An association of firms that build welding and machine-tending cells needs one common robot arm. Its members now buy small lots of unlike arms, and stock spares for all of them. It will let a four-year contract by open tender, so offers must be comparable number by number, and members' own fitters must be able to keep the arms running.

The product is a six-axis industrial robot arm with an in-line wrist, standing on the floor. It lifts parts between machines or guides a welding torch, three shifts a day, among coolant spray and grinding dust. It must reach all round its base without a dead sector. If power fails, it must hold its load where it is.

Members already own the controller cabinets. These give six three-phase servo outputs at 400 V, 24 V for brakes and electronics, and a serial link, through one motor cable with a 24B rectangular plug and one data cable with a 17-pin M23 plug. The machine frames also exist: four M20 threads on a 310 mm square, and two 12 mm locating pins at (125, −165) and (−125, 165) from its centre, counted to the front and to the left.

| Need | Target or limit |
|---|---|
| Payload | 16 kg, centred up to 150 mm ahead of the tool flange and 120 mm aside |
| Load in a hard stop | 636 N at the payload |
| Reach to wrist centre | 2,013 mm |
| Turning about the base | full circle, from either side |
| Turning of forearm and tool | at least ±300° each |
| Speed | three main axes 150°/s, wrist axes 380°/s |
| Repeatability | ±0.05 mm |
| Mass | at most 290 kg |
| Fixed base, with sockets | at most 520 × 420 mm |
| Tool face | ISO 9409-1-50-7-M6 |
| Protection, ambient | IP65, 5 to 55 °C |
| Motor exchange | on site, arm left standing |
| Volume | 1,500 a year |
| Price aim | €14,000 without cabinet |

**Design reasoning**

**What the stretched arm asks of each axis**

I split the reach into a shoulder offset of 160 mm, a link of 980 mm, and a forearm of 860 mm that lies 150 mm above the elbow: 160 + 980 + √(860² + 150²) = 2,013 mm. The flange stands 153 mm beyond the wrist centre. The payload's centre is then 2.17 m from the shoulder axis A2, 1.19 m from the elbow A3 and 0.33 m from the wrist centre.

My mass estimates are 30 kg for the link with the two reducer outputs bolted to it, 36 kg for the arm housing with its motors, and 16 kg for forearm and wrist. Stretched out, these weigh on A2 with about 770 N m. The payload adds 16 × 9.81 × 2.17 = 341 N m.

| Axis | At rest, N m | Rated | 636 N stop, N m | Peak | Ratio | Motor speed, rpm |
|---|---|---|---|---|---|---|
| A1 | none on a level floor | 1,150 | – | 3,000 | 108.6 | 3,620 at 200°/s |
| A2 | 1,110 | 1,500 | 2,150 | 3,800 | 137.5 | 4,010 at 175°/s |
| A3 | 340 | 630 | 910 | 1,600 | 121 | 3,830 at 190°/s |
| A4 | 51 | 95 | 207 | 300 | 75.2 | 5,390 at 430°/s |
| A5 | 51 | 90 | 207 | 280 | 75.2 | 5,390 at 430°/s |
| A6 | 19 | 58 | 76 | 190 | 50 | 5,250 at 630°/s |

On A4 and A5 the hand's own weight adds about 5 N m. The large motors run to 4,500 rpm and the wrist motors to 6,000. The reducers are rated at 1,600, 1,600, 640, 140, 120 and 85 N m, above each rated drive torque. Each motor has a brake. On A2 it holds 20 × 137.5 = 2,750 N m, on A3 1,210 and on A4 and A5 150, all above the load at rest. In a 636 N stop with the torque off, those of A4 and A5 slip: they need 212 / 75.2 = 2.8 N m, not 2.

A1 swings about 210 kg m² with the arm stretched. Its peak torque gives 3,000 / 210 = 14 rad/s², so it reaches full speed in a quarter of a second.

**Layout: where the weight and the cables go**

| Choice | Taken | Rejected, and why |
|---|---|---|
| Wrist motors | three behind the elbow, driving nested shafts | motors in the wrist: their cables would cross the turning forearm, against ±300° |
| A1 drive | motor beside the axis, hollow reducer | motor on the axis: it blocks the only straight way for the cables |
| A2 weight | carried by the motor | spring balancer: the rated torque already exceeds the load, so it adds only cost and mass |
| Link | one hollow arm on the right | a fork: a second bearing and arm, and no room for the A2 motor on the left |
| A1 end stop | finger that swings 38.4° each way | fixed lug: its own width leaves a dead sector |

**A link that stays light**

The link is A356-T6, sand-cast round a long core with 8 mm walls. In iron the same casting would weigh 7.1 / 2.7 = 2.6 times as much, and A2 would have to carry it. Its waist is 112 mm wide, close to a box with I = (118 × 112³ − 102 × 96³) / 12 = 6.3 × 10⁶ mm⁴. Even the full 3,800 N m there gives 3.8 × 10⁶ × 56 / 6.3 × 10⁶ = 34 MPa. The clamp screws' holes in its rear wall, at 530 and 630 mm, about triple that locally; fatigue there must be worked out. The open pockets at both ends still need a load test.

Fifteen M8 screws hold the link at A3. A steel ring under their heads lets them be tightened as grade 12.9: 15 × 20 kN × 0.15 × 48 mm = 2,160 N m, against a peak of 1,600.

Base and column are ductile iron. They do not load A2, and iron is stiffer and cheaper per kilogram.

**Three shafts in one forearm**

Tubes of 40 and 30 mm and a 10 mm rod run inside each other to A4, A5 and A6. Belts on pulleys of 25 and 40 teeth drive the two tubes; the rod is on its motor's axis. From its thrust bearing to a steady bearing at mid-length the rod spans 357 mm, and whirls at about 9,500 rpm. Without the steady, the span of some 700 mm would whirl near 2,500 rpm, below the running speed.

Aluminium grows more than steel. The A5 tube's rear bearing therefore has 2 mm to slide each way, and the rod slides on a square in its coupling. Spiral bevels turn the drives into the wrist, where shims set each mesh. Nesting couples the wrist axes, which the controller corrects.

**Castings, gears and what is bought**

| Pieces | Material | Process, and what it asks |
|---|---|---|
| Base, column | ductile iron | sand casting; draft, stock on machined faces |
| Link, arm housing, forearm tube and extension, wrist body, swing housing, wrist cover | aluminium A356 | sand casting with cores, milled |
| Spur wheels and pinions | 16MnCr5 | turned, hobbed, case-hardened; run-out for the hob |
| A4 and A5 shafts | steel C45 | cut from tube, seats ground |
| A6 shaft, spindle, coupling, cross shafts | 42CrMo4 | cut or turned, ground |
| Tool flange | 42CrMo4 | turned, drilled, nickel-plated |
| Stop finger | 42CrMo4 | investment-cast, hardened |
| Drum, panel, belt cover, brackets | sheet steel | laser, rolled or bent where needed |
| Gaskets | foam, rubber | die-cut |

At 1,500 a year sand patterns suit nine different castings, and cores form the closed hollows that a plain die cannot release. The price also decides the drives: A1 and A2 share one motor and one reducer, and A4 to A6 share one motor. Motors, reducers, bevels, belts and bearings are bought.

**Cables through a full turn**

Twelve motor cables and an earth lead coil inside the pedestal and rise through a 54 mm tube in A1. Those for A3 to A6 go on through the hollow link in two conduits of 40 mm, each clamped near mid-link and free to slide from there. No cable passes A4. The resolver board sits behind the connector panel, so one data cable is enough.

**Building and servicing it**

The column with its A1 reducer goes on the base, then the A2 reducer, motors, link, arm housing and forearm. The wrist is built, shimmed and filled with oil on the bench, and slides in with its two inner shafts; the wrist motors follow. Wheels and bevels are pressed onto the reducers over an anvil that reaches the input through the output, so no pressing force crosses the bearings.

Every motor is outside, on four screws and two plugs. To change one, the arm is supported and, on A2 and A3, the oil drained. Spares, except for A3, come with their pinion, pulley or coupling already shrunk on. The outer wrist motors slide to tension their belts, which are checked through a hatch.

**Check against the brief**

| Target | Verdict |
|---|---|
| Payload, 16 kg | met by calculation on every axis |
| 636 N stop | met by the motors' peak torque; missed by the A4 and A5 brakes, which must grow; reducers' peak limits to be confirmed; castings to be tested |
| Reach | met, 2,013 mm |
| Full circle | met, ±185° |
| Forearm and tool ±300° | met, ±350° each |
| Speed | met: main axes 175°/s or more, wrist 430°/s or more |
| Repeatability ±0.05 mm | missed on A1 if approached from both sides, 0.12 mm in a band of 0.10; from one side, to be tested |
| Mass | 260 kg specified, against 290; the pieces are still to be added up |
| Fixed base | met, 458 × 370 mm over the sockets |
| Tool face, frame, cabinet | met: seven M6 on 50 mm, M20 holes on a 310 mm square, 24B and M23 sockets |
| Holding without power | met by calculation for an arm at rest; in a hard stop the A4 and A5 brakes slip until they are enlarged |
| IP65, 5 to 55 °C | to be tested |
| Three shifts a day | not shown; life of reducers, bearings and belts to be worked out |
| Motor exchange | met by layout; to be tried |
| 1,500 a year | processes chosen for it |
| €14,000 | not costed; served by shared motors and reducers, sand castings and bought bevel gears |

Weak spots that stay open:

- The A1 gears have 0.16 mm of play: 0.16 / 79 / 33 × 2,013 = 0.12 mm at full reach. It shows on reversal, and motor resolvers cannot see it. Fine positions must be approached from one side, if the members agree; otherwise the gears need ground flanks and a closer mesh.
- An A2 stop at full peak torque, arm stretched, tilts the A1 bearings with about 3,800 + 2,800 × 0.16 = 4,250 N m, against 4,000 allowed. The controller must limit that stop; the model that follows does not have this limit yet. The members have still to say whether theirs can; if not, A1 needs stronger bearings.
- At the ends of A2 and A3 the conduits bend to about 90 and 63 mm radius. Cable life there is to be tested; if it is too short, the ranges must narrow.

Open points, not yet in the model that follows:

- The end stops are meant to hold peak drive torque and a slow run-on; their stresses are yet to be calculated. A full-speed crash on A1, about 1.3 kJ, bends the finger, which is then replaced. Safe limits belong in the controller, but the stops of A1, A2 and A3 must halt the arm from full speed with 16 kg on it, even if they are scrap afterwards, and be crash-tested for that. This holds up release.

design.py (build123d, millimetres) builds the pieces and their assembly, and ends with product, the parts list, where each made piece names the folder of its shop programs. Its other words: bodies: what moves as one, the first standing still; joins: how the copies of a body hold; joints: a tree, each at 0 in the pose drawn; stops: copies that meet at the end of a range; couples: gears, screws, belts and cables; followers: pushed along until they touch; cables: drawn only; order: each copy with the way it comes from, and how far; show: about six seconds of the product at work; stands: false if it is held, hung or bolted down; mounted: what a wall, door or bench holds; pushed: stays until it is moved on; yearly: how many are made in a year; spec: the ratings, loads, sizes and flows of such a product; drives: what moves each axis; tools: tool points with their payload; tolerances: datums, sizes and fits that matter, by piece. Part 1 of 6:

FILE: design.py
"""Six-axis industrial robot: 16 kg payload, 2,013 mm reach, in-line wrist."""

import functools
import math
from typing import NamedTuple

from build123d import *


# ---- Axes
SHOULDER_X, SHOULDER_Z = 160, 520  # A2 from A1 and from the underside of the foot
LINK_LENGTH = 980  # A2 to A3
ELBOW_OFFSET = 150  # A3 up to the A4 line
FOREARM = 860  # A3 to the wrist centre
HAND = 153  # wrist centre to the face of the tool flange
POSE = {"A1": 73.5, "A2": -106, "A3": 89.7, "A4": 0, "A5": 0, "A6": 0}
RANGES = {"A1": (-185, 185), "A2": (-185, 65), "A3": (-138, 175), "A4": (-350, 350), "A5": (-130, 130), "A6": (-350, 350)}

MASTERING = {"A1": 0, "A2": -85, "A3": 90, "A4": 0, "A5": 0, "A6": 0}  # where each axis's gauge stands over its notch, and the lines of A6 meet

ANCHOR_DEPTH = 29  # how far the anchor screws go into the machine frame

# Each link's frame: x forward or along the link, y to the robot's left
BASE = Pos(0, 0, ANCHOR_DEPTH) * Rot(0, 0, -90)
COLUMN = BASE * Rot(0, 0, POSE["A1"])
LINK = COLUMN * Pos(SHOULDER_X, 0, SHOULDER_Z) * Rot(0, POSE["A2"], 0)
ARM = LINK * Pos(LINK_LENGTH, 0, 0) * Rot(0, POSE["A3"], 0) * Pos(0, 0, ELBOW_OFFSET)  # on the A4 line, over A3
WRIST = ARM * Pos(FOREARM, 0, 0)

WAYS = {"+X": (1, 0, 0), "-X": (-1, 0, 0), "+Y": (0, 1, 0), "-Y": (0, -1, 0), "+Z": (0, 0, 1), "-Z": (0, 0, -1)}


def facing(way, x=0, y=0, z=0, across=None):
    """A plane through x, y, z that looks that way."""
    return Plane((x, y, z), x_dir=WAYS[across or ("+Y" if "X" in way else "+X")], z_dir=WAYS[way])


def polar(r, angle, x=0, y=0):
    return x + r * math.cos(math.radians(angle)), y + r * math.sin(math.radians(angle))


def ring(pcd, count, start=0):
    return [polar(pcd / 2, start + 360 * k / count) for k in range(count)]


def groups(pcd, count, each, step, start=0):
    """Screws on a circle in count groups of each, step degrees apart."""
    return [polar(pcd / 2, start + 360 * k / count + step * (j - (each - 1) / 2)) for k in range(count) for j in range(each)]


def corners(x, y):
    return [(x, y), (-x, y), (-x, -y), (x, -y)]


def flipped(points):
    """The same points, seen from the face that lies against theirs."""
    return [(u, -v) for u, v in points]


CENTRE = [(0, 0)]

# ---- Standard parts
PITCH = {3: 0.5, 4: 0.7, 5: 0.8, 6: 1, 8: 1.25, 10: 1.5, 12: 1.75, 16: 2, 20: 2.5}
CORE_DRILL = {3: 2.5, 4: 3.3, 5: 4.2, 6: 5, 8: 6.8, 10: 8.5, 12: 10.2, 16: 14}
CLEARANCE = {3: 3.4, 4: 4.5, 5: 5.5, 6: 6.6, 8: 9, 10: 11, 12: 13.5, 20: 22}
CAP_HEAD = {3: (5.5, 2.5), 4: (7, 3), 5: (8.5, 4), 6: (10, 5), 8: (13, 6), 10: (16, 8), 12: (18, 10), 20: (30, 17)}  # ISO 4762: head, key
SUNK_HEAD = (13.44, 3.72, 4)  # ISO 10642, M6: across, high, key
KEYS = {3: (1.8, 1.4, 3), 5: (3, 2.3, 5), 6: (3.5, 2.8, 6), 8: (4, 3.3, 7)}  # DIN 6885: width: depth in the shaft, in the hub, height
WRIST_KEY, SHORT_KEY, LONG_KEY = 3, 10, 14
BEARINGS = {"6008": (40, 68, 15), "6908": (40, 62, 12), "6808": (40, 52, 7), "6906": (30, 47, 9), "6005": (25, 47, 12), "6000": (10, 26, 8), "6800": (10, 19, 5), "6200": (10, 30, 9)}
BEARINGS["6200 open"] = BEARINGS["6200"]
OPEN_BEARINGS = ("6005", "6200 open")  # they run in the wrist's oil and let it through to the lips of the shaft seals behind them; the others are sealed and greased
NEEDLES = (10, 14, 10)  # HK1010
SEALS = {"Cable tube seal": (60, 75, 8), "Spindle seal": (38, 50, 7), "Cross shaft seal": (14, 30, 7), "A6 shaft seal": (10, 14, 3)}  # DIN 3760
SEAL_GRIP = 0.15  # DIN 3760: the oversize of a cross shaft seal's rubber jacket, which grips the bore in which the bearings slide
SHIM, SHIMS = 0.3, {10: 16, 20: 28, 22: 30, 37: 47}  # DIN 988, bore: outside; each is picked from 0.1 to 0.5 when its mesh or bearings are set
DOWELS = {10: 24, 4: 10}  # ISO 2338, diameter: length; half of it stands in each part
DOWEL_SLOT = 0.5  # the room each way along the radius, where a dowel stands beside a pilot
PULLING_THREADS = {6: (4, 10), 12: (6, 16)}  # ISO 8735, diameter: thread, depth
CORD, GROOVE_WIDE, GROOVE_DEEP = 2, 2.8, 1.55  # O-rings in a face
FLANGE_RING, A4_OUTPUT_RING, MAIN_OUTPUT_RING = 96, 86, 107  # middle diameters of those between the links
PLUG_THREAD, PLUG_PITCH, PLUG_LENGTH, PLUG_HEAD = 16, 1.5, 12, 21  # DIN 908 oil plugs
SMALL_PLUG, SMALL_PLUG_PITCH, SMALL_PLUG_LENGTH = 10, 1, 8  # DIN 906, taper thread
GAUGES = {"Short zeroing gauge": 6, "Zeroing gauge": 13, "Long zeroing gauge": 25}  # from the seat to the feeler's tip; the probe pushes it up to 8 further
GAUGE_THREAD, GAUGE_CAP, NOTCH, ZERO_LINE = (8, 5), (10, 4), 1.5, 0.5  # diameter and length; depths
PRESS, TIGHT, SLIDING = 0.06, 0.01, 0.02  # interference of a shrink fit and of a shaft in its bearings; play of a keyed hub
HOUSINGS = {number: od + (SLIDING if number in ("6008", "6808", "6906", "6005", "6000", "6200", "6200 open") else -TIGHT) for number, (_, od, _) in BEARINGS.items()}  # these are tight on their shafts, and slide in their bores
BEARING_PLAY = dict.fromkeys(("6800", "6000", "6200", "6200 open"), " C3")  # their tight seats take up the normal play of so small a bore, and they run at the motor's speed; the others have normal play
WASHERS = {4: (9, 4.3, 0.8), 5: (10, 5.3, 1), 6: (12, 6.4, 1.6), 20: (37, 21, 3)}  # ISO 7089
MOTOR_WASHER = (10, 4.3, 3)  # hardened: it spans the wide holes in which the wrist motors slide
LOCK_WASHER = (11.8, 6.1, 1.6)  # DIN 127 B, M6
BONDED_SEAL, BONDED_LIP = (11, 8.25, 1), (6.7, 0.15)  # M6: its steel ring; the bore of its lip, and how far that stands out on each side
SEALING_WASHER = (7, 3.1, 1)  # M3


class Circlip(NamedTuple):
    d: float
    thick: float
    groove: float
    slot: float
    band: float
    lug: float
    gap: float
    eye: float


SHAFT_CIRCLIP, PINION_CIRCLIP = Circlip(10, 1, 9.6, 1.1, 1.8, 3.3, 2, 1.5), Circlip(40, 1.75, 37.5, 1.85, 4.4, 6, 7, 2.5)  # DIN 471
CROSS_CIRCLIP, SWING_CIRCLIP = Circlip(30, 1.2, 31.4, 1.3, 3, 4.8, 5.5, 2), Circlip(62, 2, 65, 2.15, 5.5, 7.3, 8.1, 2.5)  # DIN 472

# ---- Castings
DRAFT = 1.2
STOCK = 3  # on faces and seats that are machined
PRINT = 30  # how far a core stands out into the sand
LEAD = 0.6  # lead-in chamfer of seats
# The A356 castings come from the foundry in temper T6, and the screws whose heads bear right on them are tightened as grade 8.8, which keeps their seats under 300 MPa


# ---- Motors and reducers
class Motor(NamedTuple):
    size: float
    length: float
    pilot: float
    pcd: float
    screw: int
    hole: float
    flange: float
    shaft: float
    shaft_length: float
    key: int
    cap: float  # height of the cap over the shaft's rear end
    sockets: list  # across, and from the flange: resolver, power
    plug: float  # diameter of the plugs
    rise: float  # their axis over the motor's side


MAIN_MOTOR = Motor(124, 218, 110, 145, 8, 9, 12, 24, 50, 8, 22, [(-6, 196), (24, 142)], 27, 23)
ELBOW_MOTOR = Motor(108, 206, 95, 126, 8, 9, 12, 19, 40, 6, 8, [(-18, 176), (18, 176)], 27, 23)
WRIST_MOTOR = Motor(64, 164, 50, 72, 4, 6.5, 7, 14, 45, 5, 0, [(-13, 150), (13, 132)], 20, 32)
MOTOR_PILOT, MOTOR_COLLAR = 3, 5  # how far the pilot and the shaft's shoulder stand out
BELT_PLAY = 3  # round the pilots of the A4 and A5 motors, which slide 1 in and 1.25 out on their screws to tension the belts


class Reducer(NamedTuple):
    od: float
    flange: float
    case_screws: list
    case_screw: int
    pilot: float
    pilot_length: float
    drum: float  # the case beyond its flange
    drum_length: float
    output: float
    length: float  # seat to output face
    output_screws: list
    output_screw: int
    core: float  # the input shaft inside the unit
    shoulder: float  # how far that reaches into the housing
    stub: float  # and where it stands out
    stub_length: float
    bore: float
    key: int
    ratio: float
    case_dowel: tuple  # diameter, place
    output_dowel: tuple


MAIN_REDUCER = Reducer(254, 16, ring(232, 20), 10, 208, 14, 212, 36, 196, 56, groups(164, 4, 6, 12, 26), 10, 92, 28, 80, 47, 64, 8, 33, (10, polar(116, -9)), (10, polar(82, -19)))
ELBOW_REDUCER = Reducer(176, 18, ring(160, 30), 6, 140, 12, 146, 38, 132, 60, groups(96, 3, 5, 16.5), 8, 44, 14, 32, 82, 19, 6, 121, (4, polar(80, -6)), (10, polar(48, 180)))
A4_REDUCER = Reducer(129, 33, ring(116, 20, 9), 5, 100, 18, 104, 52, 96, 56, ring(68, 12), 6, 52, 20, 50, 34, 40, 3, 47, (4, (58, 0)), (4, polar(34, 15)))
A5_REDUCER = Reducer(116, 40, ring(105, 16, 11.25), 4, 90, 6, 94, 42, 86, 46, ring(72, 20), 5, 30, 10 - SHIM, 20, 28, 0, 3, 47, (4, (52.5, 0)), None)
A6_REDUCER = Reducer(88, 32, ring(79, 16, 11.25), 3, 64, 4, 70, 33, 62, 35, ring(50, 8, 22.5), 5, 16, 5, 10, 17, 0, 3, 50, (4, (39.5, 0)), (4, polar(18.5, 11)))

# ---- Base
FOOT, FOOT_CORNER, FOOT_TOP, FOOT_RELIEF, FOOT_PAD = 370, 18, 23, 5, 78
ANCHORS, ANCHOR_WASHER = corners(155, 155), WASHERS[20][2]  # M20 on a square of 310
ANCHOR_SCREW = ANCHOR_WASHER + FOOT_TOP + ANCHOR_DEPTH
LOCATING_HOLES, LOCATING_HOLE = [(125, 165), (-125, -165)], (12, 14)  # for the frame's round and flatted pins
DRUM_R, DRUM_WALL, DRUM_TOP = 182, 1.5, 280
SPIGOT_R, SPIGOT_TOP = DRUM_R - DRUM_WALL - 0.1, 38
TONGUE, TONGUE_Z, DRUM_SCREW = 22, 13, 6
DRUM_SCREWS = [(0, FOOT_TOP - 1), (112, 31), (-112, 31)]  # angle, height
BAND_Z, BAND_HEIGHT = 260, 20
DRAINS = corners(78, 135) + corners(30, 153)  # in the foot, inside the drum
PEDESTAL_R, PEDESTAL_TOP_R, PEDESTAL_WALL, PEDESTAL_PLATE = 138, 110, 11, 22
BOX_REAR, BOX_HALF, BOX_TOP, BOX_WALL = -242.5, 100, 240, 8
PANEL, PANEL_GASKET, PANEL_HALF, PANEL_HIGH, PANEL_Z = 2, 1.5, 94, 106, 124
PANEL_GAP = WASHERS[5][2]  # washers lie in the gasket's holes: the screws clamp on them, and the foam is squeezed by a third
PANEL_SCREWS = [*corners(86, 98), *corners(29, 98), (86, 0), (-86, 0)]
WINDOW_HALF, WINDOW_HIGH = 77, 89
MOTOR_INLET, DATA_INLET, PANEL_EARTH = (0, 64), (52, 24), (-52, 24)  # on the panel
INLET_CUT, INLET_SCREWS, DATA_HOLE = (112, 35), corners(65, 16), 20  # housing size 24B
DATA_FLANGE, DATA_RING = 30, 24  # across its flats; the O-ring under it. Whatever passes the panel is sealed on the outside
BOARD, BOARD_CORNER, BOARD_AT, BOARD_SPACER = (140, 94, 1.6), 3, (0, -39), 10
BOARD_SCREWS = [(k * (BOARD[0] / 2 - 5), s * (BOARD[1] / 2 - 5)) for k in (-1, 0, 1) for s in (1, -1)]
BOARD_PLUGS, BOARD_INLET = [(-52.5 + 21 * k, 31) for k in range(6)], (-46, -29)
STOP_BLOCK, STOP_X, STOP_FOOT, STOP_RIB = (46, 120, 43), -218, 12, 7  # a wedge on a foot, with a rib for the zero notch
STOP_SCREWS, STOP_DOWELS, STOP_ROOF = corners(14, 50), [(0, 50), (0, -50)], 23  # the junction box is so thick under it
STOP_PLAY = 0.03  # of the block on its dowels, and the zone of their holes' places
STOP_BUFFER, STOP_SEAT, STOP_LEAN = (30, 20), (-9.5, 12.5, 27.5), 32  # the swung finger meets them flat, at 186 degrees
A1_OUTPUT_TURN = 26  # puts a gap between its groups of screws over the drain
DRAIN_ANGLE, DRAIN_Z, DRAIN_R, DRAIN_FROM, SUMP = -135, 220, 37, 112, (84, 2)  # the A1 oil runs down round the cable tube, and out through the drum
CABLE_TUBE, CABLE_TUBE_BORE, CABLE_TUBE_TOP = 60, 54, 349
GROMMET_BORE, GROMMET_LIP, GROMMET_LENGTH = 44, 3, 12
TRANSIT_FACE, TRANSIT, TRANSIT_WALL, TRANSIT_LIP = facing("-X", -134, 0, 105), 56, 12, 4  # where the cables leave the junction box
BASE_EARTH = facing("-X", -163, -52, 130)  # inside the junction box

# ---- Column
DECK_Z, DECK_TOP, DECK_R, DECK_PAD = 287, 309, 186, 191
DECK_HOLES, DECK_HOLE_Z = (-56, 56), 298
DECK_FIXTURE = [(117, 117), (117, -117), (-148, 84), (-148, -84)]  # holes that hold the casting on the mill
PEDESTAL_TOP = DECK_Z - MAIN_REDUCER.length
MODULE, PINION_TEETH, A1_TEETH, A2_TEETH, WHEEL_WIDE = 2, 24, 79, 100, 18
BACKLASH = 0.08  # off each gear. Fits, run-out and warmth take 0.15 of the mesh's 0.16 at the most; 0.16 is 0.2 arcmin at the axis. The flanks are not ground
A1_ANGLE, A2_ANGLE = 141, 204  # where each motor stands, seen from its axis
A1_MOTOR_AT = polar(MODULE * (PINION_TEETH + A1_TEETH) / 2, A1_ANGLE)
A2_MOTOR_AT = polar(MODULE * (PINION_TEETH + A2_TEETH) / 2, A2_ANGLE, SHOULDER_X, SHOULDER_Z)
SHOULDER_R, SHOULDER_FACE, SHOULDER_BACK = 140, -56, 22
SEAT_WALL, SEAT_THREAD = 24, 16.5  # from the seats of the A1 and A2 reducers to the pinions' rooms; the threads of the case screws, whose holes stay shut to the oil
A1_SEAT = facing("-Z", z=DECK_Z)
A2_SEAT = facing("-Y", SHOULDER_X, SHOULDER_FACE, SHOULDER_Z)
A1_MOTOR = facing("+Z", *A1_MOTOR_AT, 445, across="+Y")
A2_MOTOR = facing("+Y", A2_MOTOR_AT[0], 38, A2_MOTOR_AT[1], across="-X")
PINION_SHANK, PINION_SHOULDER = 39.5, 43
A1_BEARING_Z, A1_SEAL_Z, A1_SEAL = 346, 340, SEALS["Cable tube seal"][1:]
TUNNEL, TUNNEL_Y, TUNNEL_Z, MOUTH, LEDGE_X, LEDGE_R, LEDGE_TOP = 44, -12, 372, 62, -142, 72, 404
COLUMN_PLUGS = [facing("+Y", SHOULDER_X, 31, SHOULDER_Z + side * 96) for side in (1, -1)] + [facing("-Y", 16, SHOULDER_FACE, 420)]
A1_PLUG = facing("+Y", A1_MOTOR_AT[0], A1_MOTOR_AT[1] + 51, 329)  # A1 is filled up to it
FINGER_X, FINGER_Z, FINGER_WIDE, FINGER_PIN, CAVE = 131, 314, 20, (12, 80), (72, 36.6)  # the rim of the A1 reducer keeps the pin from dropping out
FINGER = [(-13, 0), (29, 0), (34, 7), (77, 7), (84, 0), (86, -51), (106, -51), (108, 18), (85, 29), (49, 36), (-13, 36)]
FINGER_EYE, FINGER_BLEND = (3 * FINGER_PIN[0], 36), 5  # round the pin, inside the cave: across, high
FINGER_GLAND = (15.2, 2.6)  # at each end of the eye: an O-ring here, squeezed by a fifth, keeps the grease in the pivot and water out
FINGER_SWING = 38.4  # until its leg meets the front pad of the deck
DECK_PLATE_Z, DECK_PLATE_SCREWS = 319, [(38, -148), (62, -158)]
EARTH_FACE, EARTH_SCREWS = facing("+Y", A1_MOTOR_AT[0], A1_MOTOR_AT[1] + 51, 390), [(-10, 0), (10, 0)]
A1_GAUGE = facing("+Z", -202, 0, 298)  # over the notch in the stop block


def dial(way, r, angle, x, y, z):
    """A plane that looks along an axis through x, z; its own x points away from that axis."""
    (u, w), (du, dw) = polar(r, angle, x, z), polar(1, angle)
    return Plane((u, y, w), x_dir=(du, 0, dw), z_dir=WAYS[way])


def stop_end(r, angle, aside, half, corner, x=0, z=0):
    """The two corners of a face that lies along the radius at that angle; their centres stand aside from it."""
    return [(*polar(aside, angle + 90, *polar(r + s * (half - corner), angle, x, z)), corner) for s in (1, -1)]


def stop_outline(r, ends, half, x=0, z=0, pad=0, corner=6):
    """A lug between two such faces, each set back by the pad that it carries."""
    return [c for angle, s in zip(ends, (1, -1)) for c in stop_end(r, angle, s * (pad + corner), half, corner, x, z)]


A2_STOP, A2_GAUGE_R, A2_GAUGE_ANGLE = (150, (220, 271), 19), 143, 178  # radius, ends, half width
A2_NOTCH = dial("-Y", A2_GAUGE_R, A2_GAUGE_ANGLE - MASTERING["A2"], SHOULDER_X, -104, SHOULDER_Z)  # on the A2 stop

# ---- Link arm
LINK_PARTING, LINK_WALL, LINK_EDGE = -158, 8, 5
HUB_R, HEAD_R = 104, 78
LINK_REAR = [(100, 101), (190, 94), (280, 86), (380, 78), (480, 73.5), (580, 72), (680, 73.5), (780, 77), (880, 80)]  # along, across
LINK_FRONT = [(100, -86), (190, -71), (280, -58), (380, -47.5), (480, -41.5), (580, -40), (680, -43), (780, -51.5), (880, -65)]
LINK_ROWS = [  # along; the ridges across; outer ridge and the slope of its facets; inner ridge and slope
    (-120, 0, -188, 0.10, -118, 0.02), (0, 0, -214, 0.10, -118, 0.02), (120, 9, -236, 0.11, -120, 0.06), (240, 15, -249, 0.14, -128, 0.10),
    (360, 18, -259, 0.19, -132, 0.13), (480, 20, -265, 0.22, -133, 0.15), (600, 20, -264, 0.24, -134, 0.17), (720, 18, -257, 0.24, -135, 0.17),
    (840, 12, -244, 0.24, -136, 0.14), (960, 2, -213, 0.20, -136, 0.08), (1080, 0, -168, 0.16, -136, 0.05)]
HUB_FACE = SHOULDER_FACE - MAIN_REDUCER.length
HUB_FLOOR, HEAD_FLOOR, RECESS = -134, -162, 3
HEAD_SEAT = facing("-Y", LINK_LENGTH, HEAD_FLOOR)
WASHER_RING = (114, 78, 3)  # steel under the heads of the A3 output screws, which are tightened as grade 12.9: the joint holds 2,150 N m at the least preload
HUB_POCKET = [(0, 0, 95), (78, 17, 47), (77, -9, 48)]
HUB_HOLLOWS = [[(60, 89, 4), (100, 71, 4), (100, 110, 4)], [(78, -77, 4), (104, -62, 4), (104, -95, 4)]]  # the core reaches behind the walls of that pocket
HEAD_POCKET = [(LINK_LENGTH, 0, 67), (917, 22, 31), (909, -14, 30)]
BOW_TIES = [(171, 12, -246), (825, 14, -249)]  # along, across, face
LINK_SPOTS, INNER_SPOTS = [(886, 57), (882, -46)], [(888, 62), (886, -48)]
EAR, EAR_Y = [(*polar(A2_GAUGE_R, -A2_GAUGE_ANGLE), 13), (-70, 58, 10), (-84, -12, 10)], -130
A2_GAUGE = dial("-Y", A2_GAUGE_R, A2_GAUGE_ANGLE, 0, EAR_Y, 0)
# The end stops are lugs cast on the link, with a polyurethane pad on each face that is struck. They are met 1 degree past the range, and hold the drives' peak torque;
# the pads take a run-on at 80 degrees a second on A2 and 140 on A3, and are changed after a harder one
BUFFER, ELBOW_BUFFER, BUFFER_STUD = (40, 20), (30, 20), 7.5
LUG_FOOT, A2_LUG_TOP, A3_LUG_TOP = -138, -64, -102
A2_LUG_R, A2_LUG_HALF, A2_LUG_THICK, A2_LUG_ENDS = 153, 24, 36, (-24, 35)
A3_LUG = (146, (167, 193), 19)  # radius, ends, half width


def buffer_seat(r, angle, side, pad, x, y):
    """On the drafted face of a lug; the pad's own face lies on the radius at that angle."""
    lean = math.tan(math.radians(DRAFT))
    (u, w), (du, dw) = polar(-side * (pad + lean * (y - LUG_FOOT)), angle + 90, *polar(r, angle, x)), polar(side, angle + 90)
    return Plane((u, y, w), z_dir=(du, lean, dw))


BUFFERS = [buffer_seat(A2_LUG_R, angle, side, BUFFER[1], 0, -88) for angle, side in zip(A2_LUG_ENDS, (-1, 1))]
ELBOW_BUFFERS = [buffer_seat(A3_LUG[0], angle, side, ELBOW_BUFFER[1], LINK_LENGTH, -118) for angle, side in zip(A3_LUG[1], (-1, 1))]
A3_GAUGE_R, A3_GAUGE_ANGLE = 113, 257
A3_NOTCH = dial("+Y", A3_GAUGE_R, A3_GAUGE_ANGLE - MASTERING["A3"], LINK_LENGTH, -116, 0)
LINK_CLAMPS = [facing("+Z", x, -198, 71.8) for x in (530, 630)]  # on its rear wall; each holds the end of one conduit, which is free from there on
CLAMP_WALL, CLAMP_SINK, CLAMP_SCREW = 10, 14, (6, 20)
LINK_EARTHS = [facing("-Y", 108, -152, 10), facing("-Y", 896, -156, -4)]  # under the conduit in the two pockets

# ---- Arm
ELBOW_R, ELBOW_FACE, ELBOW_BACK, ELBOW_RIM = 100, -70, 12, (91, 21)  # the rim round the motor: inside radius, top
ELBOW_WALL = 22  # under the A3 motor's face: the holes of its screws stay shut to the oil
ELBOW_RIBS, ELBOW_RIB_WIDE = (135, 225, 315), 22  # inside, from the corners of the motor's pad to the reducer's flange, which is fed through them
ELBOW_RIB = [(78, -50, 4), (90, -50, 4), (90, 6, 4), (52, 4, 4)]  # radius, along the axis, corner
HEAD_FACE = ELBOW_FACE - ELBOW_REDUCER.length
A3_SEAT = facing("-Y", 0, ELBOW_FACE, -ELBOW_OFFSET)
A3_MOTOR = facing("+Y", 0, 25, -ELBOW_OFFSET)
ARM_REAR, ARM_FRONT, ARM_WALL, MOTOR_WALL = -59, 298, 7, 10
ARM_ROWS = [  # along; half width; half height of the flat side; half width of the top; half height; corner
    (-65, 99, 30, 30, 48, 6), (0, 96, 29, 28, 52, 7), (66, 89, 27, 26, 56, 8), (130, 82, 25, 24, 60, 10), (192, 76.5, 22, 22, 64, 14),
    (252, 72, 13, 13, 68.5, 38), (304, 70.3, 3, 3, 70.3, 64)]
ARM_THROAT = [(149, 64, 50, 48), (225, 62, 55, 52), (243, 42, 42, 40)]  # the core behind the screw pockets: along, half width, half height, corner
MOTOR_PITCH = 65
WRIST_MOTORS = {name: facing("-X", ARM_REAR, y, across="-Z") for name, y in (("A4", MOTOR_PITCH), ("A5", -MOTOR_PITCH), ("A6", 0))}
WEB_X, WEB, ARM_PILOT, SPIGOT = 0, 14, 88, 4
HATCH, HATCH_SIZE, HATCH_SCREWS, HATCH_EDGE = facing("+Z", -27, 0, 44), (40, 72), corners(25.5, 38), 6.5  # over the belts of A4 and A5
HATCH_COVER, HATCH_GASKET, HATCH_GAP = 3, 1.2, WASHERS[4][2]  # on washers, which squeeze the closed-cell foam by a third; the cover bows 0.03 under it
A3_STOP, A3_STOP_Y = (146, (8, 29), 17), -131  # radius, ends, half width
A3_GAUGE, GAUGE_LUG = dial("+Y", A3_GAUGE_R, A3_GAUGE_ANGLE, 0, -90, -ELBOW_OFFSET), 9
ARM_BOSSES, ARM_BOSS_Z = (22, 173), 72
RAIL, RAIL_Y, RAIL_Z = (165, 190, 215, 240), -80, -23
SIDE_BOSSES, SIDE_BOSS_Y, SIDE_BOSS_Z = (178, 229), 79, -27
A3_PLUG = facing("+Y", 0, 16, -ELBOW_OFFSET - 76)
TIE_PLATE = facing("+Y", 122, 24, -96)
TIE_PLATE_SCREWS, TIE_PLATE_EARTH, TIE_PLATE_CLAMP, TIE_PLATE_THICK = [(-22, -18), (28, -18)], (-8, 4), (3, -21), 2
ARM_CLAMPS = [TIE_PLATE.shift_origin(TIE_PLATE.from_local_coords(TIE_PLATE_CLAMP)).offset(TIE_PLATE_THICK), facing("+Y", -38, 26, -75)]  # for the cables of the wrist motors


class Pockets(NamedTuple):
    """Four pockets behind a flange, for the heads of its screws."""
    start: float
    seat: float
    floor: float
    rib: float
    screws: list
    screw: int
    cutter_r: float  # where the back-facing cutter runs
    dowel: tuple


ARM_POCKETS = Pockets(250, ARM_FRONT - 10, 52, 12, groups(124, 4, 4, 40 / 3, 45), 6, 76, (4, (62, 0)))
BACK_CUTTER, BACK_CUTTER_WIDE, BACK_SWEEP, BORE_CUTTER = 40, 4, 19, 50

# ---- Forearm
TUBE_END, TUBE_R, TUBE_END_R, TUBE_WALL = 406, 70.5, 65, 6
A4_SEAT = facing("+X", TUBE_END)
A4_OUTPUT = TUBE_END + A4_REDUCER.length
EXTENSION_REAR, EXTENSION_END, EXTENSION_PLATE, EXTENSION_BORE, WRIST_PILOT = 445, 701, 12, 52, 88
A4_GAUGE = facing("+Y", 452, 58.5)  # over the notch in the reducer's drum
TUBE_PLUG = facing("-Z", 368, 0, -68)
EXTENSION = [(63.3, 440), (59.5, 480), (55.5, 520), (52, 560), (50, 600), (52, 630), (57, 652), (62, 676), (64, 706)]  # radius, along
WRIST_POCKETS = Pockets(660, EXTENSION_END - 10, 48, 10, groups(112, 4, 5, 10, 45), 5, 71, (4, (56, 0)))

# ---- Drive shafts, belts and bevels
BELT_PITCH, BELT_WIDE, PULLEY_WIDE = 5, 15, 18  # HTD 5M
MOTOR_TEETH, REAR_TEETH, HAND_TEETH, HAND_CENTRES = 25, 40, 20, 79.7
A4_BELT_X, A5_BELT_X, HAND_BELT_Y = -12, -33, -80
IDLER_AT, IDLER_THROW, IDLER_HIGH = (42.5, 4.9), 3.5, 21  # a third wheel inside the hand belt tensions it; its eccentric shortens the path by 0.55 or lengthens it by 1.15
IDLER_SCREW = (IDLER_AT[0] - IDLER_THROW, IDLER_AT[1])
RING_FLANGE, RING_LIP = (56, 4), (43, 1)  # the ring in the motors' wall that holds the A5 shaft's rear bearing, and centres the A6 motor
FLOAT = 2  # the room that this bearing has to slide each way; the lengths from there to the wrist add up to 0.9 at the most
RING_FLOOR = ARM_REAR + MOTOR_PILOT + 0.5
REAR_BEARING_X = RING_FLOOR + RING_LIP[1] + FLOAT
A4_SHAFT, A5_SHAFT, A6_SHAFT = (40, 34, A4_BELT_X - PULLEY_WIDE / 2, TUBE_END + 24), (30, 24, REAR_BEARING_X, 715), (10, 0, 2, FOREARM - 9)  # outside, bore, from, to
SQUARE, SQUARE_LENGTH = 8, 20  # greased: the A6 shaft slides in its coupling when the arm warms; 23 MPa on its flats at the peak
COUPLING = (22, ARM_REAR + MOTOR_COLLAR, 0, 20)  # outside; from, where its square begins, to
STEADY_X = 360  # a bearing here lifts the A6 shaft's first whirl to 9,500 rpm; it runs at 5,250
STEADY, STEADY_LIP = (23.7, -5, 10), 17  # its bush: outside, and from and to, from the bearing's rear face; the bore of its shoulder
STEADY_CORD, STEADY_GROOVE, STEADY_RINGS = 1.5, (21.5, 2), (-2.5, 7.5)  # two O-rings, squeezed by a sixth, carry it in the raw bore of the A5 shaft
STEADY_RING = (STEADY_GROOVE[0] + A5_SHAFT[1]) / 2


class Bevel(NamedTuple):
    module: float
    teeth: int
    face: float
    bore: float
    hub: float
    back: float  # mounting distance
    hand: int  # of the spiral: 1 is right


LARGE_BEVEL, SPINDLE_BEVEL, SMALL_BEVEL = Bevel(1.5, 28, 8, 20, 32, 36, 1), Bevel(1.5, 28, 8, 22, 32, 48, -1), Bevel(1.25, 20, 5.5, 10, 18, 21, 1)
SPIRAL, BEVEL_BACKLASH = 18, 0.05  # at this angle they go into mesh along their axes, and always thrust against their shims

# ---- Wrist, about its centre
WRIST_REAR = EXTENSION_END - FOREARM
NECK = [(64, -148), (57, -136), (48.5, -119), (40.5, -100), (36.5, -80), (35, -60), (35.5, -36), (36, -15)]
KNUCKLE = [(58, 30), (55, 16), (47, -4), (37, -24), (30, -35)]
KNUCKLE_END, GEAR_ROOM = -43, 52
# The wrist is built, shimmed and filled with oil on the bench
NECK_SPACER, NECK_FRONT = 40, -SPINDLE_BEVEL.back - SHIM
NECK_BEARINGS = (NECK_FRONT - BEARINGS["6005"][2], NECK_FRONT - 2 * BEARINGS["6005"][2] - NECK_SPACER)  # their rear faces
SPINDLE_NOSE, SPINDLE_REAR, SPINDLE_BORE, SPINDLE_KEY, SPINDLE_PINS = -23, -180, 11, -42.5, -174
THRUST_BEARING = A5_SHAFT[3] - FOREARM  # the A5 shaft's end shuts it in
RETAINER_FLANGE, RETAINER_PILOT, RETAINER_BORE, RETAINER_SCREWS, RETAINER_RING = (80, 5), (56, 10), 41, ring(72, 6), 62
A5_SEAT = facing("+Y", y=46)
CHEEK_IN, CHEEK_OUT, CHEEK_R, CHEEK_SEAT = A5_SEAT.origin.Y + A5_REDUCER.length, 108, 57, 102
CHEEK_DOWELS, CHEEK_DOWEL = [(0, 15), (0, -15)], (6, 24)  # pull dowels: with them drawn, the fork comes off the A5 reducer
CHEEK_DOWEL_HOLE = CHEEK_DOWEL[0] - 0.02  # P7: these holes are open to the outside, and the fit alone keeps the dowels in
A5_GAUGE, A6_PLUG = facing("+Y", -49.5, 104), facing("+Y", 86, 76)
A6_SEAT = facing("+X", 106)
PLATE_IN, PLATE_OUT, SWING_BEARING_Y = -46, -70, -49
SIDE_OUTLINE = [(-3, 10, 36), (-3, -10, 36), (93, -10, 36), (93, 10, 36)]
SWING_ROWS = [(50, -56, -26, 9), (62, -58, 6, 19), (75, -58, 30, 29), (88, -56, 42, 38), (100, -50, 43, 43)]  # along, from, to, half height
COVER_GASKET, COVER_HIGH, COVER_SLOPE, COVER_WALL, COVER_STOCK = 2, 32, 0.17, 4, 2
COVER_GAP = WASHERS[6][2]  # likewise on washers: the rubber is squeezed by a fifth
COVER_SCREWS, COVER_SEAT = [(45, 31), (45, -31)], 19
TRUNNION, TRUNNION_COLLAR, TRUNNION_FROM, TRUNNION_TO = 42, 50, 19, 69
TRUNNION_PRESS, TRUNNION_CLOSURE = 0.08, 0.02  # H7/u6: it stays fast and oil-tight in the warm aluminium; its bore is ground larger by what this fit closes it
CROSS_FROM, CROSS_TO, CROSS_COLLAR, CROSS_SEAL = 9, 89, SEALS["Cross shaft seal"][0], 33
CROSS_BEARINGS = (SMALL_BEVEL.back + SHIM, SMALL_BEVEL.back + SHIM + 35)
SWING_CLIP = BEARINGS["6908"][2] - SWING_BEARING_Y
CROSS_END = CROSS_BEARINGS[1] + BEARINGS["6200"][2]
CROSS_CLIP = CROSS_END + SHIM  # a circlip here takes the thrust of the bevel
FLANGE_D, FLANGE_PCD, FLANGE_RECESS, FLANGE_PIN, FLANGE_SPIGOT = 63, 50, 31.5, 6, 20  # ISO 9409-1-50-7-M6
FLANGE_THICK = HAND - A6_SEAT.origin.X - A6_REDUCER.length

# ---- Conduit
BUNDLE = {  # each cable's diameter and its place in the bundle: resolver, power
    "A1": [(6, polar(14.5, 225)), (9, polar(13, 270))], "A2": [(6, polar(14.5, 315)), (9, polar(13, 180))], "A3": [(6, polar(13, 5)), (9, polar(13, 50))],
    "A4": [(6, polar(13, 95)), (7, polar(13, 135))], "A5": [(6, polar(4.8, 0)), (7, polar(4.8, 90))], "A6": [(6, polar(4.8, 180)), (7, polar(4.8, 270))]}
EARTH_LEAD, FAN_OUT = (4, polar(17.5, 340)), 1.3  # the bundle opens so much in the transit
CLAMP, SMALL_CLAMP, CLAMP_STUD = (40, 36), (24, 22), 12  # bore, height; the transit and the two clamps on the deck hold the cables on the two sides of A1
DECK_CLAMP, MOTOR_CLAMP = (Plane((x, y, DECK_TOP - 2), x_dir=polar(1, angle), z_dir=WAYS["+Z"]) for x, y, angle in ((-115, -113, -48), (-166, 54, 75)))
CONDUIT, HOLDER, HOLDER_THICK, HOLDER_SCREWS, BRACKET = 40, 72, 28, [(-27, 0), (27, 0)], 5
HOLDER_GRIP = 15
DECK_HOLDER = Pos(-11, -188, DECK_PLATE_Z + BRACKET) * Rot(0, 0, 62)  # its y runs along the conduit
ARM_HOLDER = Pos(232, -106, -54) * Rot(0, 0, -30) * Rot(0, 180, 0)


# ---- Shapes that the pieces are built from
def hull(plane, circles, inset=0):
    """The outline that a band takes round circles (u, v, r)."""
    circles = [(u, v, r - inset) for u, v, r in circles]
    if len(circles) == 1:
        return Wire([Edge.make_circle(circles[0][2], plane.shift_origin(plane.from_local_coords(circles[0][:2])))])
    mu, mv = (sum(c[i] for c in circles) / len(circles) for i in (0, 1))
    circles.sort(key=lambda c: (math.atan2(c[1] - mv, c[0] - mu) + 0.001) % math.tau)
    pairs = list(zip(circles, circles[1:] + circles[:1]))
    normals = [math.degrees(math.atan2(b[1] - a[1], b[0] - a[0]) - math.acos((a[2] - b[2]) / math.dist(a[:2], b[:2]))) for a, b in pairs]
    on = lambda c, angle: plane.from_local_coords(polar(c[2], angle, c[0], c[1]))
    edges = []
    for k, (a, b) in enumerate(pairs):
        edges.append(Edge.make_three_point_arc(on(a, normals[k - 1]), on(a, normals[k - 1] + (normals[k] - normals[k - 1]) % 360 / 2), on(a, normals[k])))
        edges.append(Edge.make_line(on(a, normals[k]), on(b, normals[k])))
    return Wire(edges)


def oblong(u0, u1, v0, v1, r):
    return [(u, v, r) for u in (u0 + r, u1 - r) for v in (v0 + r, v1 - r)]


def prism(plane, circles, z0, z1):
    return Solid.extrude(Face(hull(plane.offset(z0), circles)), plane.z_dir * (z1 - z0))


def boss(plane, circles, up, down=0, edge=0, draft=DRAFT):
    """A cast body that tapers both ways from the plane, with its far edges rounded."""
    levels = sorted({-down, 0, up})
    solid = Solid.make_loft([hull(plane.offset(h), circles, abs(h) * math.tan(math.radians(draft))) for h in levels], ruled=True)
    rims = [e for e in solid.edges() if any(h and abs(plane.to_local_coords(e @ 0.5).Z - h) < 1e-4 for h in levels)]
    return solid.fillet(edge, rims) if edge else solid


def chain(points, place):
    """A closed outline: straight from point to point, and a smooth curve through the points of an inner list."""
    runs = [[place(p) for p in (run if isinstance(run, list) else [run])] for run in points]
    edges = []
    for run, after in zip(runs, runs[1:] + runs[:1]):
        edges += [Edge.make_spline(run)] if len(run) > 1 else []
        edges += [Edge.make_line(run[-1], after[0])] if (run[-1] - after[0]).length > 1e-6 else []
    return Wire(edges)


def half_section(profile, plane=Plane.XY):
    """The sketch (radius, height) of a body that is round about the plane's normal."""
    return Face(chain(profile, lambda p: plane.from_local_coords((p[0], 0, p[1]))))


def normal(plane):
    return Axis(plane.origin, plane.z_dir)


def turned(plane, profile):
    return Solid.revolve(half_section(profile, plane), 360, normal(plane))


def blend(casting, radius, body):
    """Adds a body to the casting that is being built, with a fillet where the two meet."""
    joined = casting.part + body
    add(joined.fillet(radius, new_edges(casting.part, body, combined=joined)), mode=Mode.REPLACE)


def rod(plane, d, z0, z1, at=(0, 0)):
    return Solid.make_cylinder(d / 2, z1 - z0, Plane(plane.from_local_coords((*at, z0)), x_dir=plane.x_dir, z_dir=plane.z_dir))


def sleeve(od, bore, z0, z1, c=0.3):
    """The profile of a tube or rod with chamfered ends."""
    r, b = od / 2, bore / 2
    return [(b + c if b else 0, z0), (r - c, z0), (r, z0 + c), (r, z1 - c), (r - c, z1), (b + c if b else 0, z1)] + ([(b, z1 - c), (b, z0 + c)] if b else [])


def spigot(d):
    """The size of a bought unit's pilot, which slides into a bore of d."""
    return d - (0.06 if d > 150 else 0.03)


def block(x0, x1, y0, y1, z0, z1):
    return Solid.make_box(x1 - x0, y1 - y0, z1 - z0, Plane((x0, y0, z0)))

def hexagon(plane, across, z0, z1):
    return Solid.extrude(Face(chain(ring(across / math.cos(math.pi / 6), 6), lambda p: plane.from_local_coords((*p, z0)))), plane.z_dir * (z1 - z0))


def hub_bore(d, z0, z1, leads=(0.5, 0.5)):
    """A bore with a lead-in at its ends."""
    r, (a, b) = d / 2, leads
    return turned(Plane.XY, [(0, z0), (r + a, z0), (r, z0 + a), (r, z1 - b), (r + b, z1), (0, z1)])


def hub_keyway(bore, key, z0, z1):
    return block(0, bore / 2 + KEYS[key][1], -key / 2, key / 2, z0, z1)


def shaft_key(d, key, length, z):
    """A key as it lies in a shaft, with its middle at z; the shaft's keyway has the same shape."""
    return prism(facing("+X", z=z), [(0, s * (length - key) / 2, key / 2) for s in (1, -1)], d / 2 - KEYS[key][0], d / 2 - KEYS[key][0] + KEYS[key][2])


# ---- Machined features: a piece subtracts them, and its program cuts them
class Seat(NamedTuple):
    """A round cut from top down to floor: a bore, a spot face, or with an island a groove or a spigot."""
    name: str
    face: Plane
    d: float
    floor: float
    top: float = STOCK + 3
    at: list = CENTRE
    cored: float = 0  # the casting is hollow inside this
    island: float = 0
    fit: bool = False  # H7 or h7, with a lead-in at the height of mouth
    mouth: float = 0
    free: bool = False  # no wall stands round it

    def solids(self):
        r, i, c = self.d / 2, self.island / 2, LEAD * self.fit
        outside = [(r, self.mouth - c), (r + c, self.mouth), (r + c, self.top)] if c and not i else [(r, self.top)]
        inside = [(i - c, self.top), (i - c, self.mouth), (i, self.mouth - c)] if c and i else [(i, self.top)]
        return [turned(self.face.shift_origin(self.face.from_local_coords(p)), [(i, self.floor), (r, self.floor), *outside, *inside]) for p in self.at]


class Flat(NamedTuple):
    """A flat or pocket with four sides."""
    name: str
    face: Plane
    size: tuple
    top: float = STOCK + 3
    at: list = CENTRE
    corner: float = 10
    free: bool = False

    def solids(self):
        w, h = (s / 2 for s in self.size)
        return [prism(self.face, oblong(u - w, u + w, v - h, v + h, self.corner), 0, self.top) for u, v in self.at]


class Holes(NamedTuple):
    """Holes to a depth: "drill", "ream", "tap" (blind) or "tap through"."""
    name: str
    face: Plane
    at: list
    d: float
    depth: float
    kind: str = "drill"
    pitch: float = 0  # of a fine thread
    top: float = 0  # how far the metal may stand above the face
    sink: float = 0  # diameter of a countersink

    @property
    def lead(self):
        return self.pitch or PITCH[self.d]

    @property
    def drill(self):
        return self.d if "tap" not in self.kind else self.d - self.pitch if self.pitch else CORE_DRILL[self.d]

    @property
    def drill_depth(self):
        return self.depth + 2 * self.lead if self.kind == "tap" else self.depth

    def solids(self):
        core = [(self.drill / 2, -self.depth), (self.drill / 2, -self.drill_depth)] if self.kind == "tap" else []
        mouth = [(self.sink / 2 + self.top, self.top), (self.d / 2, (self.d - self.sink) / 2)] if self.sink else [(self.d / 2, self.top)]
        profile = [(0, self.top), *mouth, (self.d / 2, -self.depth), *core, (0, -self.drill_depth)]
        return [turned(self.face.shift_origin(self.face.from_local_coords(p)), profile) for p in self.at]

    def threads(self):
        return [{"male": False, "d": self.d, "pitch": self.lead, "from": self.face.from_local_coords((*p, 0)), "to": self.face.from_local_coords((*p, -self.depth))} for p in self.at]


class BackFace(NamedTuple):
    """The seats of the screws in four pockets, cut from behind their flange."""
    name: str
    face: Plane
    r: float

    def solids(self):
        with BuildSketch(self.face) as arcs:
            with BuildLine(mode=Mode.PRIVATE):
                path = CenterArc((0, 0), self.r, 45 - BACK_SWEEP, 2 * BACK_SWEEP)
            with PolarLocations(0, 4):
                SlotArc(path, BACK_CUTTER)
        return [Solid.extrude(f, self.face.z_dir * -BACK_CUTTER_WIDE) for f in arcs.sketch.faces()]


class Groove(NamedTuple):
    """For a circlip in a bore, from its floor upward."""
    name: str
    face: Plane
    clip: Circlip
    floor: float
    at: list = CENTRE

    def solids(self):
        return [rod(self.face, self.clip.groove, self.floor, self.floor + self.clip.slot, p) for p in self.at]


class BackSeat(NamedTuple):
    """The seat of a ring of screws, cut from behind their plate through its bore."""
    name: str
    face: Plane
    d: float

    def solids(self):
        return [rod(self.face, self.d, -BACK_CUTTER_WIDE, 0)]


class Notch(NamedTuple):
    """A V of 90 degrees along the face's x."""
    name: str
    face: Plane
    length: float
    depth: float = NOTCH

    def solids(self):
        vee = chain([(0, -self.depth), (self.depth + 1, 1), (-self.depth - 1, 1)], lambda p: self.face.from_local_coords((-self.length / 2, *p)))
        return [Solid.extrude(Face(vee), self.face.x_dir * self.length)]


def machine(cuts):
    """Takes the features off the piece that is being built."""
    for cut in cuts:
        add(cut.solids(), mode=Mode.SUBTRACT)


def dowel_hole(face, dowel, facing_it=False):
    d, point = dowel
    return Holes("dowel", face, flipped([point]) if facing_it else [point], d, DOWELS[d] / 2, "ream")


def dowel_slot(face, dowel):
    """Along the face's x, which is the radius there: the spigot centres the piece, and the dowel only clocks it."""
    d, point = dowel
    depth, wide = DOWELS[d] / 2 + 1, d + SLIDING
    return Flat("dowel slot", face.offset(-depth), (wide + 2 * DOWEL_SLOT, wide), depth + 0.5, [point], wide / 2 - 0.005)


def reducer_seat(name, face, unit, cored, thread, span=0, past=1, top=STOCK + 3):
    return [Seat(f"{name} reducer face", face, span or unit.od + 4, 0, top, cored=cored, free=bool(span)),
            Seat(f"{name} reducer pilot", face, unit.pilot, -unit.pilot_length - past, cored=cored, fit=True),
            Holes(f"{name} reducer screws", face, unit.case_screws, unit.case_screw, thread, "tap"), dowel_hole(face, unit.case_dowel)]


def motor_screws(motor):
    return ring(motor.pcd, 4, 45)


def motor_seat(name, face, motor, depth, thread, kind="tap", play=0):
    return [Seat(f"{name} motor pilot", face, motor.pilot + play, -depth, cored=motor.pilot - 2 * STOCK, fit=True),
            Holes(f"{name} motor screws", face, motor_screws(motor), motor.screw, thread, kind)]


def pilot_ring(unit):
    """The middle diameter of the O-ring round a motor's or reducer's pilot."""
    return unit.pilot + 6 + BELT_PLAY * (unit is WRIST_MOTOR)


def ring_groove(face, d):
    return Seat("O-ring groove", face, d + GROOVE_WIDE, -GROOVE_DEEP, top=0.5, island=d - GROOVE_WIDE)


def oil_port(face, depth):
    return [Seat("oil plug seat", face, PLUG_HEAD + 5, 0), Holes("oil plug", face, CENTRE, PLUG_THREAD, depth, "tap through", PLUG_PITCH)]


def small_port(face, depth, kind="tap through", top=0):
    return Holes("small plug", face, CENTRE, SMALL_PLUG, depth, kind, SMALL_PLUG_PITCH, top)


def gauge_port(face, depth, d=14):
    return [Seat("zeroing gauge seat", face, d, 0, top=8), Holes("zeroing gauge", face, CENTRE, GAUGE_THREAD[0], depth, "tap through")]


def clamp_seat(face, d=20):
    return [Seat("cable clamp seat", face, d, 0), Holes("cable clamp", face, CENTRE, 8, CLAMP_STUD + 2, "tap")]


def pockets(pull, start, end, floor, rib, corner=9):
    """Four cast pockets between crossed ribs round the x axis, open along the pull."""
    sides = [facing(way + pull).offset(rib) for way in "+-"]
    core = rod(facing("+X"), 2 * floor, start - 20, end + 20)
    return [boss(side, [(start + corner, s * (rib + corner), corner), (end - 3, s * (rib + 3), 3), (start + corner, s * 90, corner), (end - 3, s * 90, 3)], 70, draft=-DRAFT) - core
            for side in sides for s in (1, -1)]


# ---- Base: drawn upward from the underside of its foot
FOOT_PLANE = facing("+Z", z=FOOT_RELIEF)
PANEL_FACE = facing("-X", BOX_REAR, 0, PANEL_Z)
STOP_FACE = facing("+Z", STOP_X, 0, BOX_TOP)
DRUM_FACES = [Plane((*polar(SPIGOT_R, angle), z), z_dir=polar(1, angle)) for angle, z in DRUM_SCREWS]
DRAIN_FACE = Plane((*polar(DRAIN_FROM, DRAIN_ANGLE), DRAIN_Z), z_dir=polar(1, DRAIN_ANGLE))
PEDESTAL_FACE = Plane((0, 0, PEDESTAL_TOP), x_dir=polar(1, A1_OUTPUT_TURN), z_dir=WAYS["+Z"])


@functools.cache
def base_skin():
    half, rise = FOOT / 2, FOOT_TOP - FOOT_RELIEF
    with BuildPart() as skin:
        add(boss(FOOT_PLANE, oblong(-half, half, -half, half, FOOT_CORNER), rise, edge=2))
        for x, y in corners(half - FOOT_PAD / 2 - 0.5, half - FOOT_PAD / 2 - 0.5):
            add(boss(FOOT_PLANE, oblong(x - FOOT_PAD / 2, x + FOOT_PAD / 2, y - FOOT_PAD / 2, y + FOOT_PAD / 2, FOOT_CORNER), 0, FOOT_RELIEF + STOCK, draft=12))
        revolve(half_section([(SPIGOT_R - 15, FOOT_TOP - 1), (SPIGOT_R, FOOT_TOP - 1), (SPIGOT_R - 0.35, SPIGOT_TOP), (SPIGOT_R - 13, SPIGOT_TOP)]), Axis.Z)
        blend(skin, 3, turned(Plane.XY, [(0, FOOT_TOP - 1), (PEDESTAL_R + 8, FOOT_TOP - 1), (PEDESTAL_R, FOOT_TOP + 9), (PEDESTAL_TOP_R, PEDESTAL_TOP + RECESS + STOCK), (0, PEDESTAL_TOP + RECESS + STOCK)]))
        add(boss(FOOT_PLANE, oblong(BOX_REAR - 5.5, -140, -BOX_HALF, BOX_HALF, 8), BOX_TOP - FOOT_RELIEF, draft=1))
        add(boss(FOOT_PLANE, oblong(-160, -90, -48, 48, 8), 150, edge=4))  # cable duct
        add(boss(STOP_FACE.offset(-2), oblong(-23, 27, -STOP_BLOCK[1] / 2 - 2, STOP_BLOCK[1] / 2 + 2, 5), 2 + STOCK))
    return skin.part


@functools.cache
def base_core():
    inner, ceiling = PEDESTAL_R - PEDESTAL_WALL, PEDESTAL_TOP - PEDESTAL_PLATE - 2
    with BuildPart() as core:
        revolve(half_section([(0, -PRINT), (inner - 1, -PRINT), (inner, FOOT_RELIEF), (inner, FOOT_TOP + 9), (PEDESTAL_TOP_R - PEDESTAL_WALL + 4, ceiling),
                              (CABLE_TUBE_BORE / 2, ceiling), (CABLE_TUBE_BORE / 2 - 1, PEDESTAL_TOP + PRINT), (0, PEDESTAL_TOP + PRINT)]), Axis.Z)
        add(prism(PANEL_FACE, oblong(-WINDOW_HALF, WINDOW_HALF, -WINDOW_HIGH, WINDOW_HIGH, 12), -18, PRINT))
        add(prism(PANEL_FACE, oblong(-BOX_HALF + 4 + BOX_WALL, BOX_HALF - 4 - BOX_WALL, -WINDOW_HIGH - 3, WINDOW_HIGH + 3, 12), BOX_REAR + 145 + BOX_WALL, -17))
        add([prism(TRANSIT_FACE, oblong(-37, 37, -40, 74, 12), *ends) for ends in ((STOCK, 36), (-54, -TRANSIT_WALL))])  # the duct on both sides of its wall
        add(rod(TRANSIT_FACE, TRANSIT - 2 * STOCK, -TRANSIT_WALL - 1, STOCK + 1))
        add(rod(BASE_EARTH, 18, -12, STOCK), mode=Mode.SUBTRACT)
        add(prism(STOP_FACE, oblong(-20, 24, -STOP_BLOCK[1] / 2, STOP_BLOCK[1] / 2, 8), -STOP_ROOF, 0), mode=Mode.SUBTRACT)
    return core.part


BASE_SIDE_HOLES = [*(Holes("drum screw", face, CENTRE, DRUM_SCREW, 10, "tap", top=2) for face in DRUM_FACES),
                   small_port(DRAIN_FACE, 12, "tap", top=2), Holes("oil drain", DRAIN_FACE, CENTRE, 8, DRAIN_FROM - DRAIN_R)]
BASE_CUTS = [
    Seat("A1 screw seats", facing("-Z", z=PEDESTAL_TOP - PEDESTAL_PLATE), 184, 0, top=4, island=144),
    Flat("feet", facing("-Z"), (FOOT_PAD + 10, FOOT_PAD + 10), at=corners((FOOT - FOOT_PAD) / 2, (FOOT - FOOT_PAD) / 2), free=True),
    Seat("top of the pedestal", facing("+Z", z=PEDESTAL_TOP + RECESS), 2 * PEDESTAL_TOP_R + 8, 0, cored=MAIN_REDUCER.output - 20),
    Seat("A1 output pilot", facing("+Z", z=PEDESTAL_TOP + RECESS), MAIN_REDUCER.output, -RECESS, cored=CABLE_TUBE_BORE - 4, fit=True),
    Seat("cable tube seat", facing("+Z", z=PEDESTAL_TOP - SUMP[1]), CABLE_TUBE, SUMP[1] + 4 - PEDESTAL_PLATE, cored=CABLE_TUBE_BORE - 4, fit=True),
    Holes("A1 output screws", PEDESTAL_FACE, flipped(MAIN_REDUCER.output_screws), CLEARANCE[10], PEDESTAL_PLATE + 1), dowel_hole(PEDESTAL_FACE, MAIN_REDUCER.output_dowel, True),
    Seat("sump", PEDESTAL_FACE, SUMP[0], -SUMP[1], top=1, cored=CABLE_TUBE_BORE - 4),
    Holes("oil drain", facing("+Z", z=PEDESTAL_TOP - SUMP[1]), [polar(DRAIN_R, DRAIN_ANGLE)], CLEARANCE[8], PEDESTAL_TOP - SUMP[1] - DRAIN_Z + 5),
    Flat("stop block pad", STOP_FACE.offset(1), (70, STOP_BLOCK[1] + 14), free=True),
    Holes("stop block screws", STOP_FACE.offset(1), STOP_SCREWS, 8, 16, "tap"), Holes("stop block dowels", STOP_FACE.offset(1), STOP_DOWELS, 10, DOWELS[10] / 2, "ream"),
    Holes("anchor holes", facing("-Z"), ANCHORS, CLEARANCE[20], FOOT_TOP + 1), Holes("locating holes", facing("-Z"), LOCATING_HOLES, *LOCATING_HOLE, "ream"),
    Holes("drains", facing("-Z", z=FOOT_RELIEF), DRAINS, CLEARANCE[6], FOOT_TOP - FOOT_RELIEF + 1, top=1),
    Flat("panel face", PANEL_FACE, (2 * BOX_HALF + 10, BOX_TOP + 24), top=7, free=True),
    Holes("panel screws", PANEL_FACE, PANEL_SCREWS, 5, 11, "tap"),
    Seat("face round the transit", TRANSIT_FACE, TRANSIT + 12, 0, cored=TRANSIT - 2 * STOCK),
    Seat("cable transit", TRANSIT_FACE, TRANSIT, -TRANSIT_WALL - 1, cored=TRANSIT - 2 * STOCK, fit=True),
    Seat("earth face", BASE_EARTH, 24, 0), Holes("earth screw", BASE_EARTH, CENTRE, 6, 10, "tap"),
    Flat("notch for the drum's tongue", facing("+Z", SPIGOT_R + 9.5, 0, TONGUE_Z - 3), (20, TONGUE + 14), top=SPIGOT_TOP, corner=5.5),
    *BASE_SIDE_HOLES]


def make_base():
    with BuildPart() as base:
        add(base_skin())
        add(base_core(), mode=Mode.SUBTRACT)
        machine(BASE_CUTS)
    return base.part


# ---- Column: drawn to both sides from its middle plane
@functools.cache
def column_skin():
    side, (mx, my), (px, pz) = Plane.XZ, A1_MOTOR_AT, A2_MOTOR_AT
    half, low, top = MAIN_MOTOR.size / 2 + 1, DECK_Z - 5.5, A1_MOTOR.origin.Z
    with BuildPart() as skin:
        revolve(half_section([(0, low - 1), (DECK_R, low - 1), (DECK_R, DECK_TOP - 4), (DECK_R - 3, DECK_TOP - 1),
                              [(140, DECK_TOP + 3), (125, DECK_TOP + 9), (113, 334), (106, 356), (96, 370), (80, 376)], (0, 382)]), Axis.Z)
        add(boss(side, oblong(-150, DECK_PAD + 1, low - 1, DECK_TOP + 2, 3), 86, 86, 2))  # front pad
        add(boss(side, oblong(-DECK_PAD, -150, low - 1, DECK_TOP + 5, 3), 62, 40, 2))  # rear pad
        add(boss(side, oblong(A1_GAUGE.origin.X - 12, -150, low - 1, A1_GAUGE.origin.Z + 6, 3), 14, 14, 2))
        for x in DECK_HOLES:  # pads on the rim, for lifting tackle
            add(boss(side, oblong(x * 1.15 - 29, x * 1.15 + 29, low - 4, DECK_TOP + 5, 6), DECK_PAD, DECK_PAD, 1.5))
        add(boss(side, oblong(-200, 200, low, 900, 10), 300, 300, draft=1).fuse(block(-300, 300, -300, 300, DECK_Z + 2, 900)), mode=Mode.INTERSECT)
        add(turned(facing("+Z", 104), [(0, DECK_TOP), [(70, DECK_TOP), (57, 318), (50, 339), (52, 376)], (0, 378)]))  # nose round the stop finger
        blend(skin, 3, boss(side, [(SHOULDER_X, SHOULDER_Z, SHOULDER_R), (px + 4, pz - 5, 67), (24, 426, 30), (100, 389, 60)], STOCK - SHOULDER_FACE - 1, SHOULDER_BACK, 7))
        add(turned(facing("+Y", SHOULDER_X, SHOULDER_BACK, SHOULDER_Z), [(0, -2), [(128, -2), (80, 2.5), (30, 4.5)], (0, 4.5)]))  # crown of the closed face
        blend(skin, 6, boss(side, [(250, 636, 10), (200, 648, 10), (240, 600, 10)], 34, 12, 4))  # lifting lug
        add(boss(side, oblong(px - half + 0.5, px + half - 0.5, pz - half + 0.5, pz + half - 0.5, 18), 0, A2_MOTOR.origin.Y + STOCK))
        blend(skin, 6, turned(facing("+Z", LEDGE_X + LEDGE_R), [(0, DECK_TOP - 4), (LEDGE_R, DECK_TOP - 4), [(LEDGE_R, LEDGE_TOP - 12), (LEDGE_R - 3, LEDGE_TOP - 5), (LEDGE_R - 10, LEDGE_TOP - 2)], (0, LEDGE_TOP)]))
        add(boss(side, oblong(LEDGE_X + LEDGE_R, 50, DECK_TOP, LEDGE_TOP + 6, 10), 48, 36, 8))
        add(boss(side, oblong(mx - 46, mx + 46, DECK_TOP - 8, top - 4, 24), 0, my + 53.5, 20))
        add(boss(side, oblong(mx - half, mx + half - 1, top - 18, top + 4.5, 5), 3, my + half, 2, draft=1))
        add(boss(side, oblong(mx + half - 6, px - half + 6, top - 17, top - 2, 2), 0, 36))  # joins the two motor seats
        add(boss(side, stop_outline(*A2_STOP, SHOULDER_X, SHOULDER_Z), 2 - A2_NOTCH.origin.Y, 0, 3))  # A2 stop
        add(boss(side, oblong(4, 76, DECK_TOP - 12, DECK_PLATE_Z + 5, 6), 172, 0, 3))  # pad for the conduit's plate
        for face in COLUMN_PLUGS[:2]:
            add(boss(face.offset(-14), [(0, 0, 19)], 14 + 2, edge=2, draft=8))
    return skin.part - boss(facing("+Y", y=SHOULDER_BACK + 8), [(172, -396, 5), (118, -398, 5), (140, -383, 6)], 0, 29, draft=5)
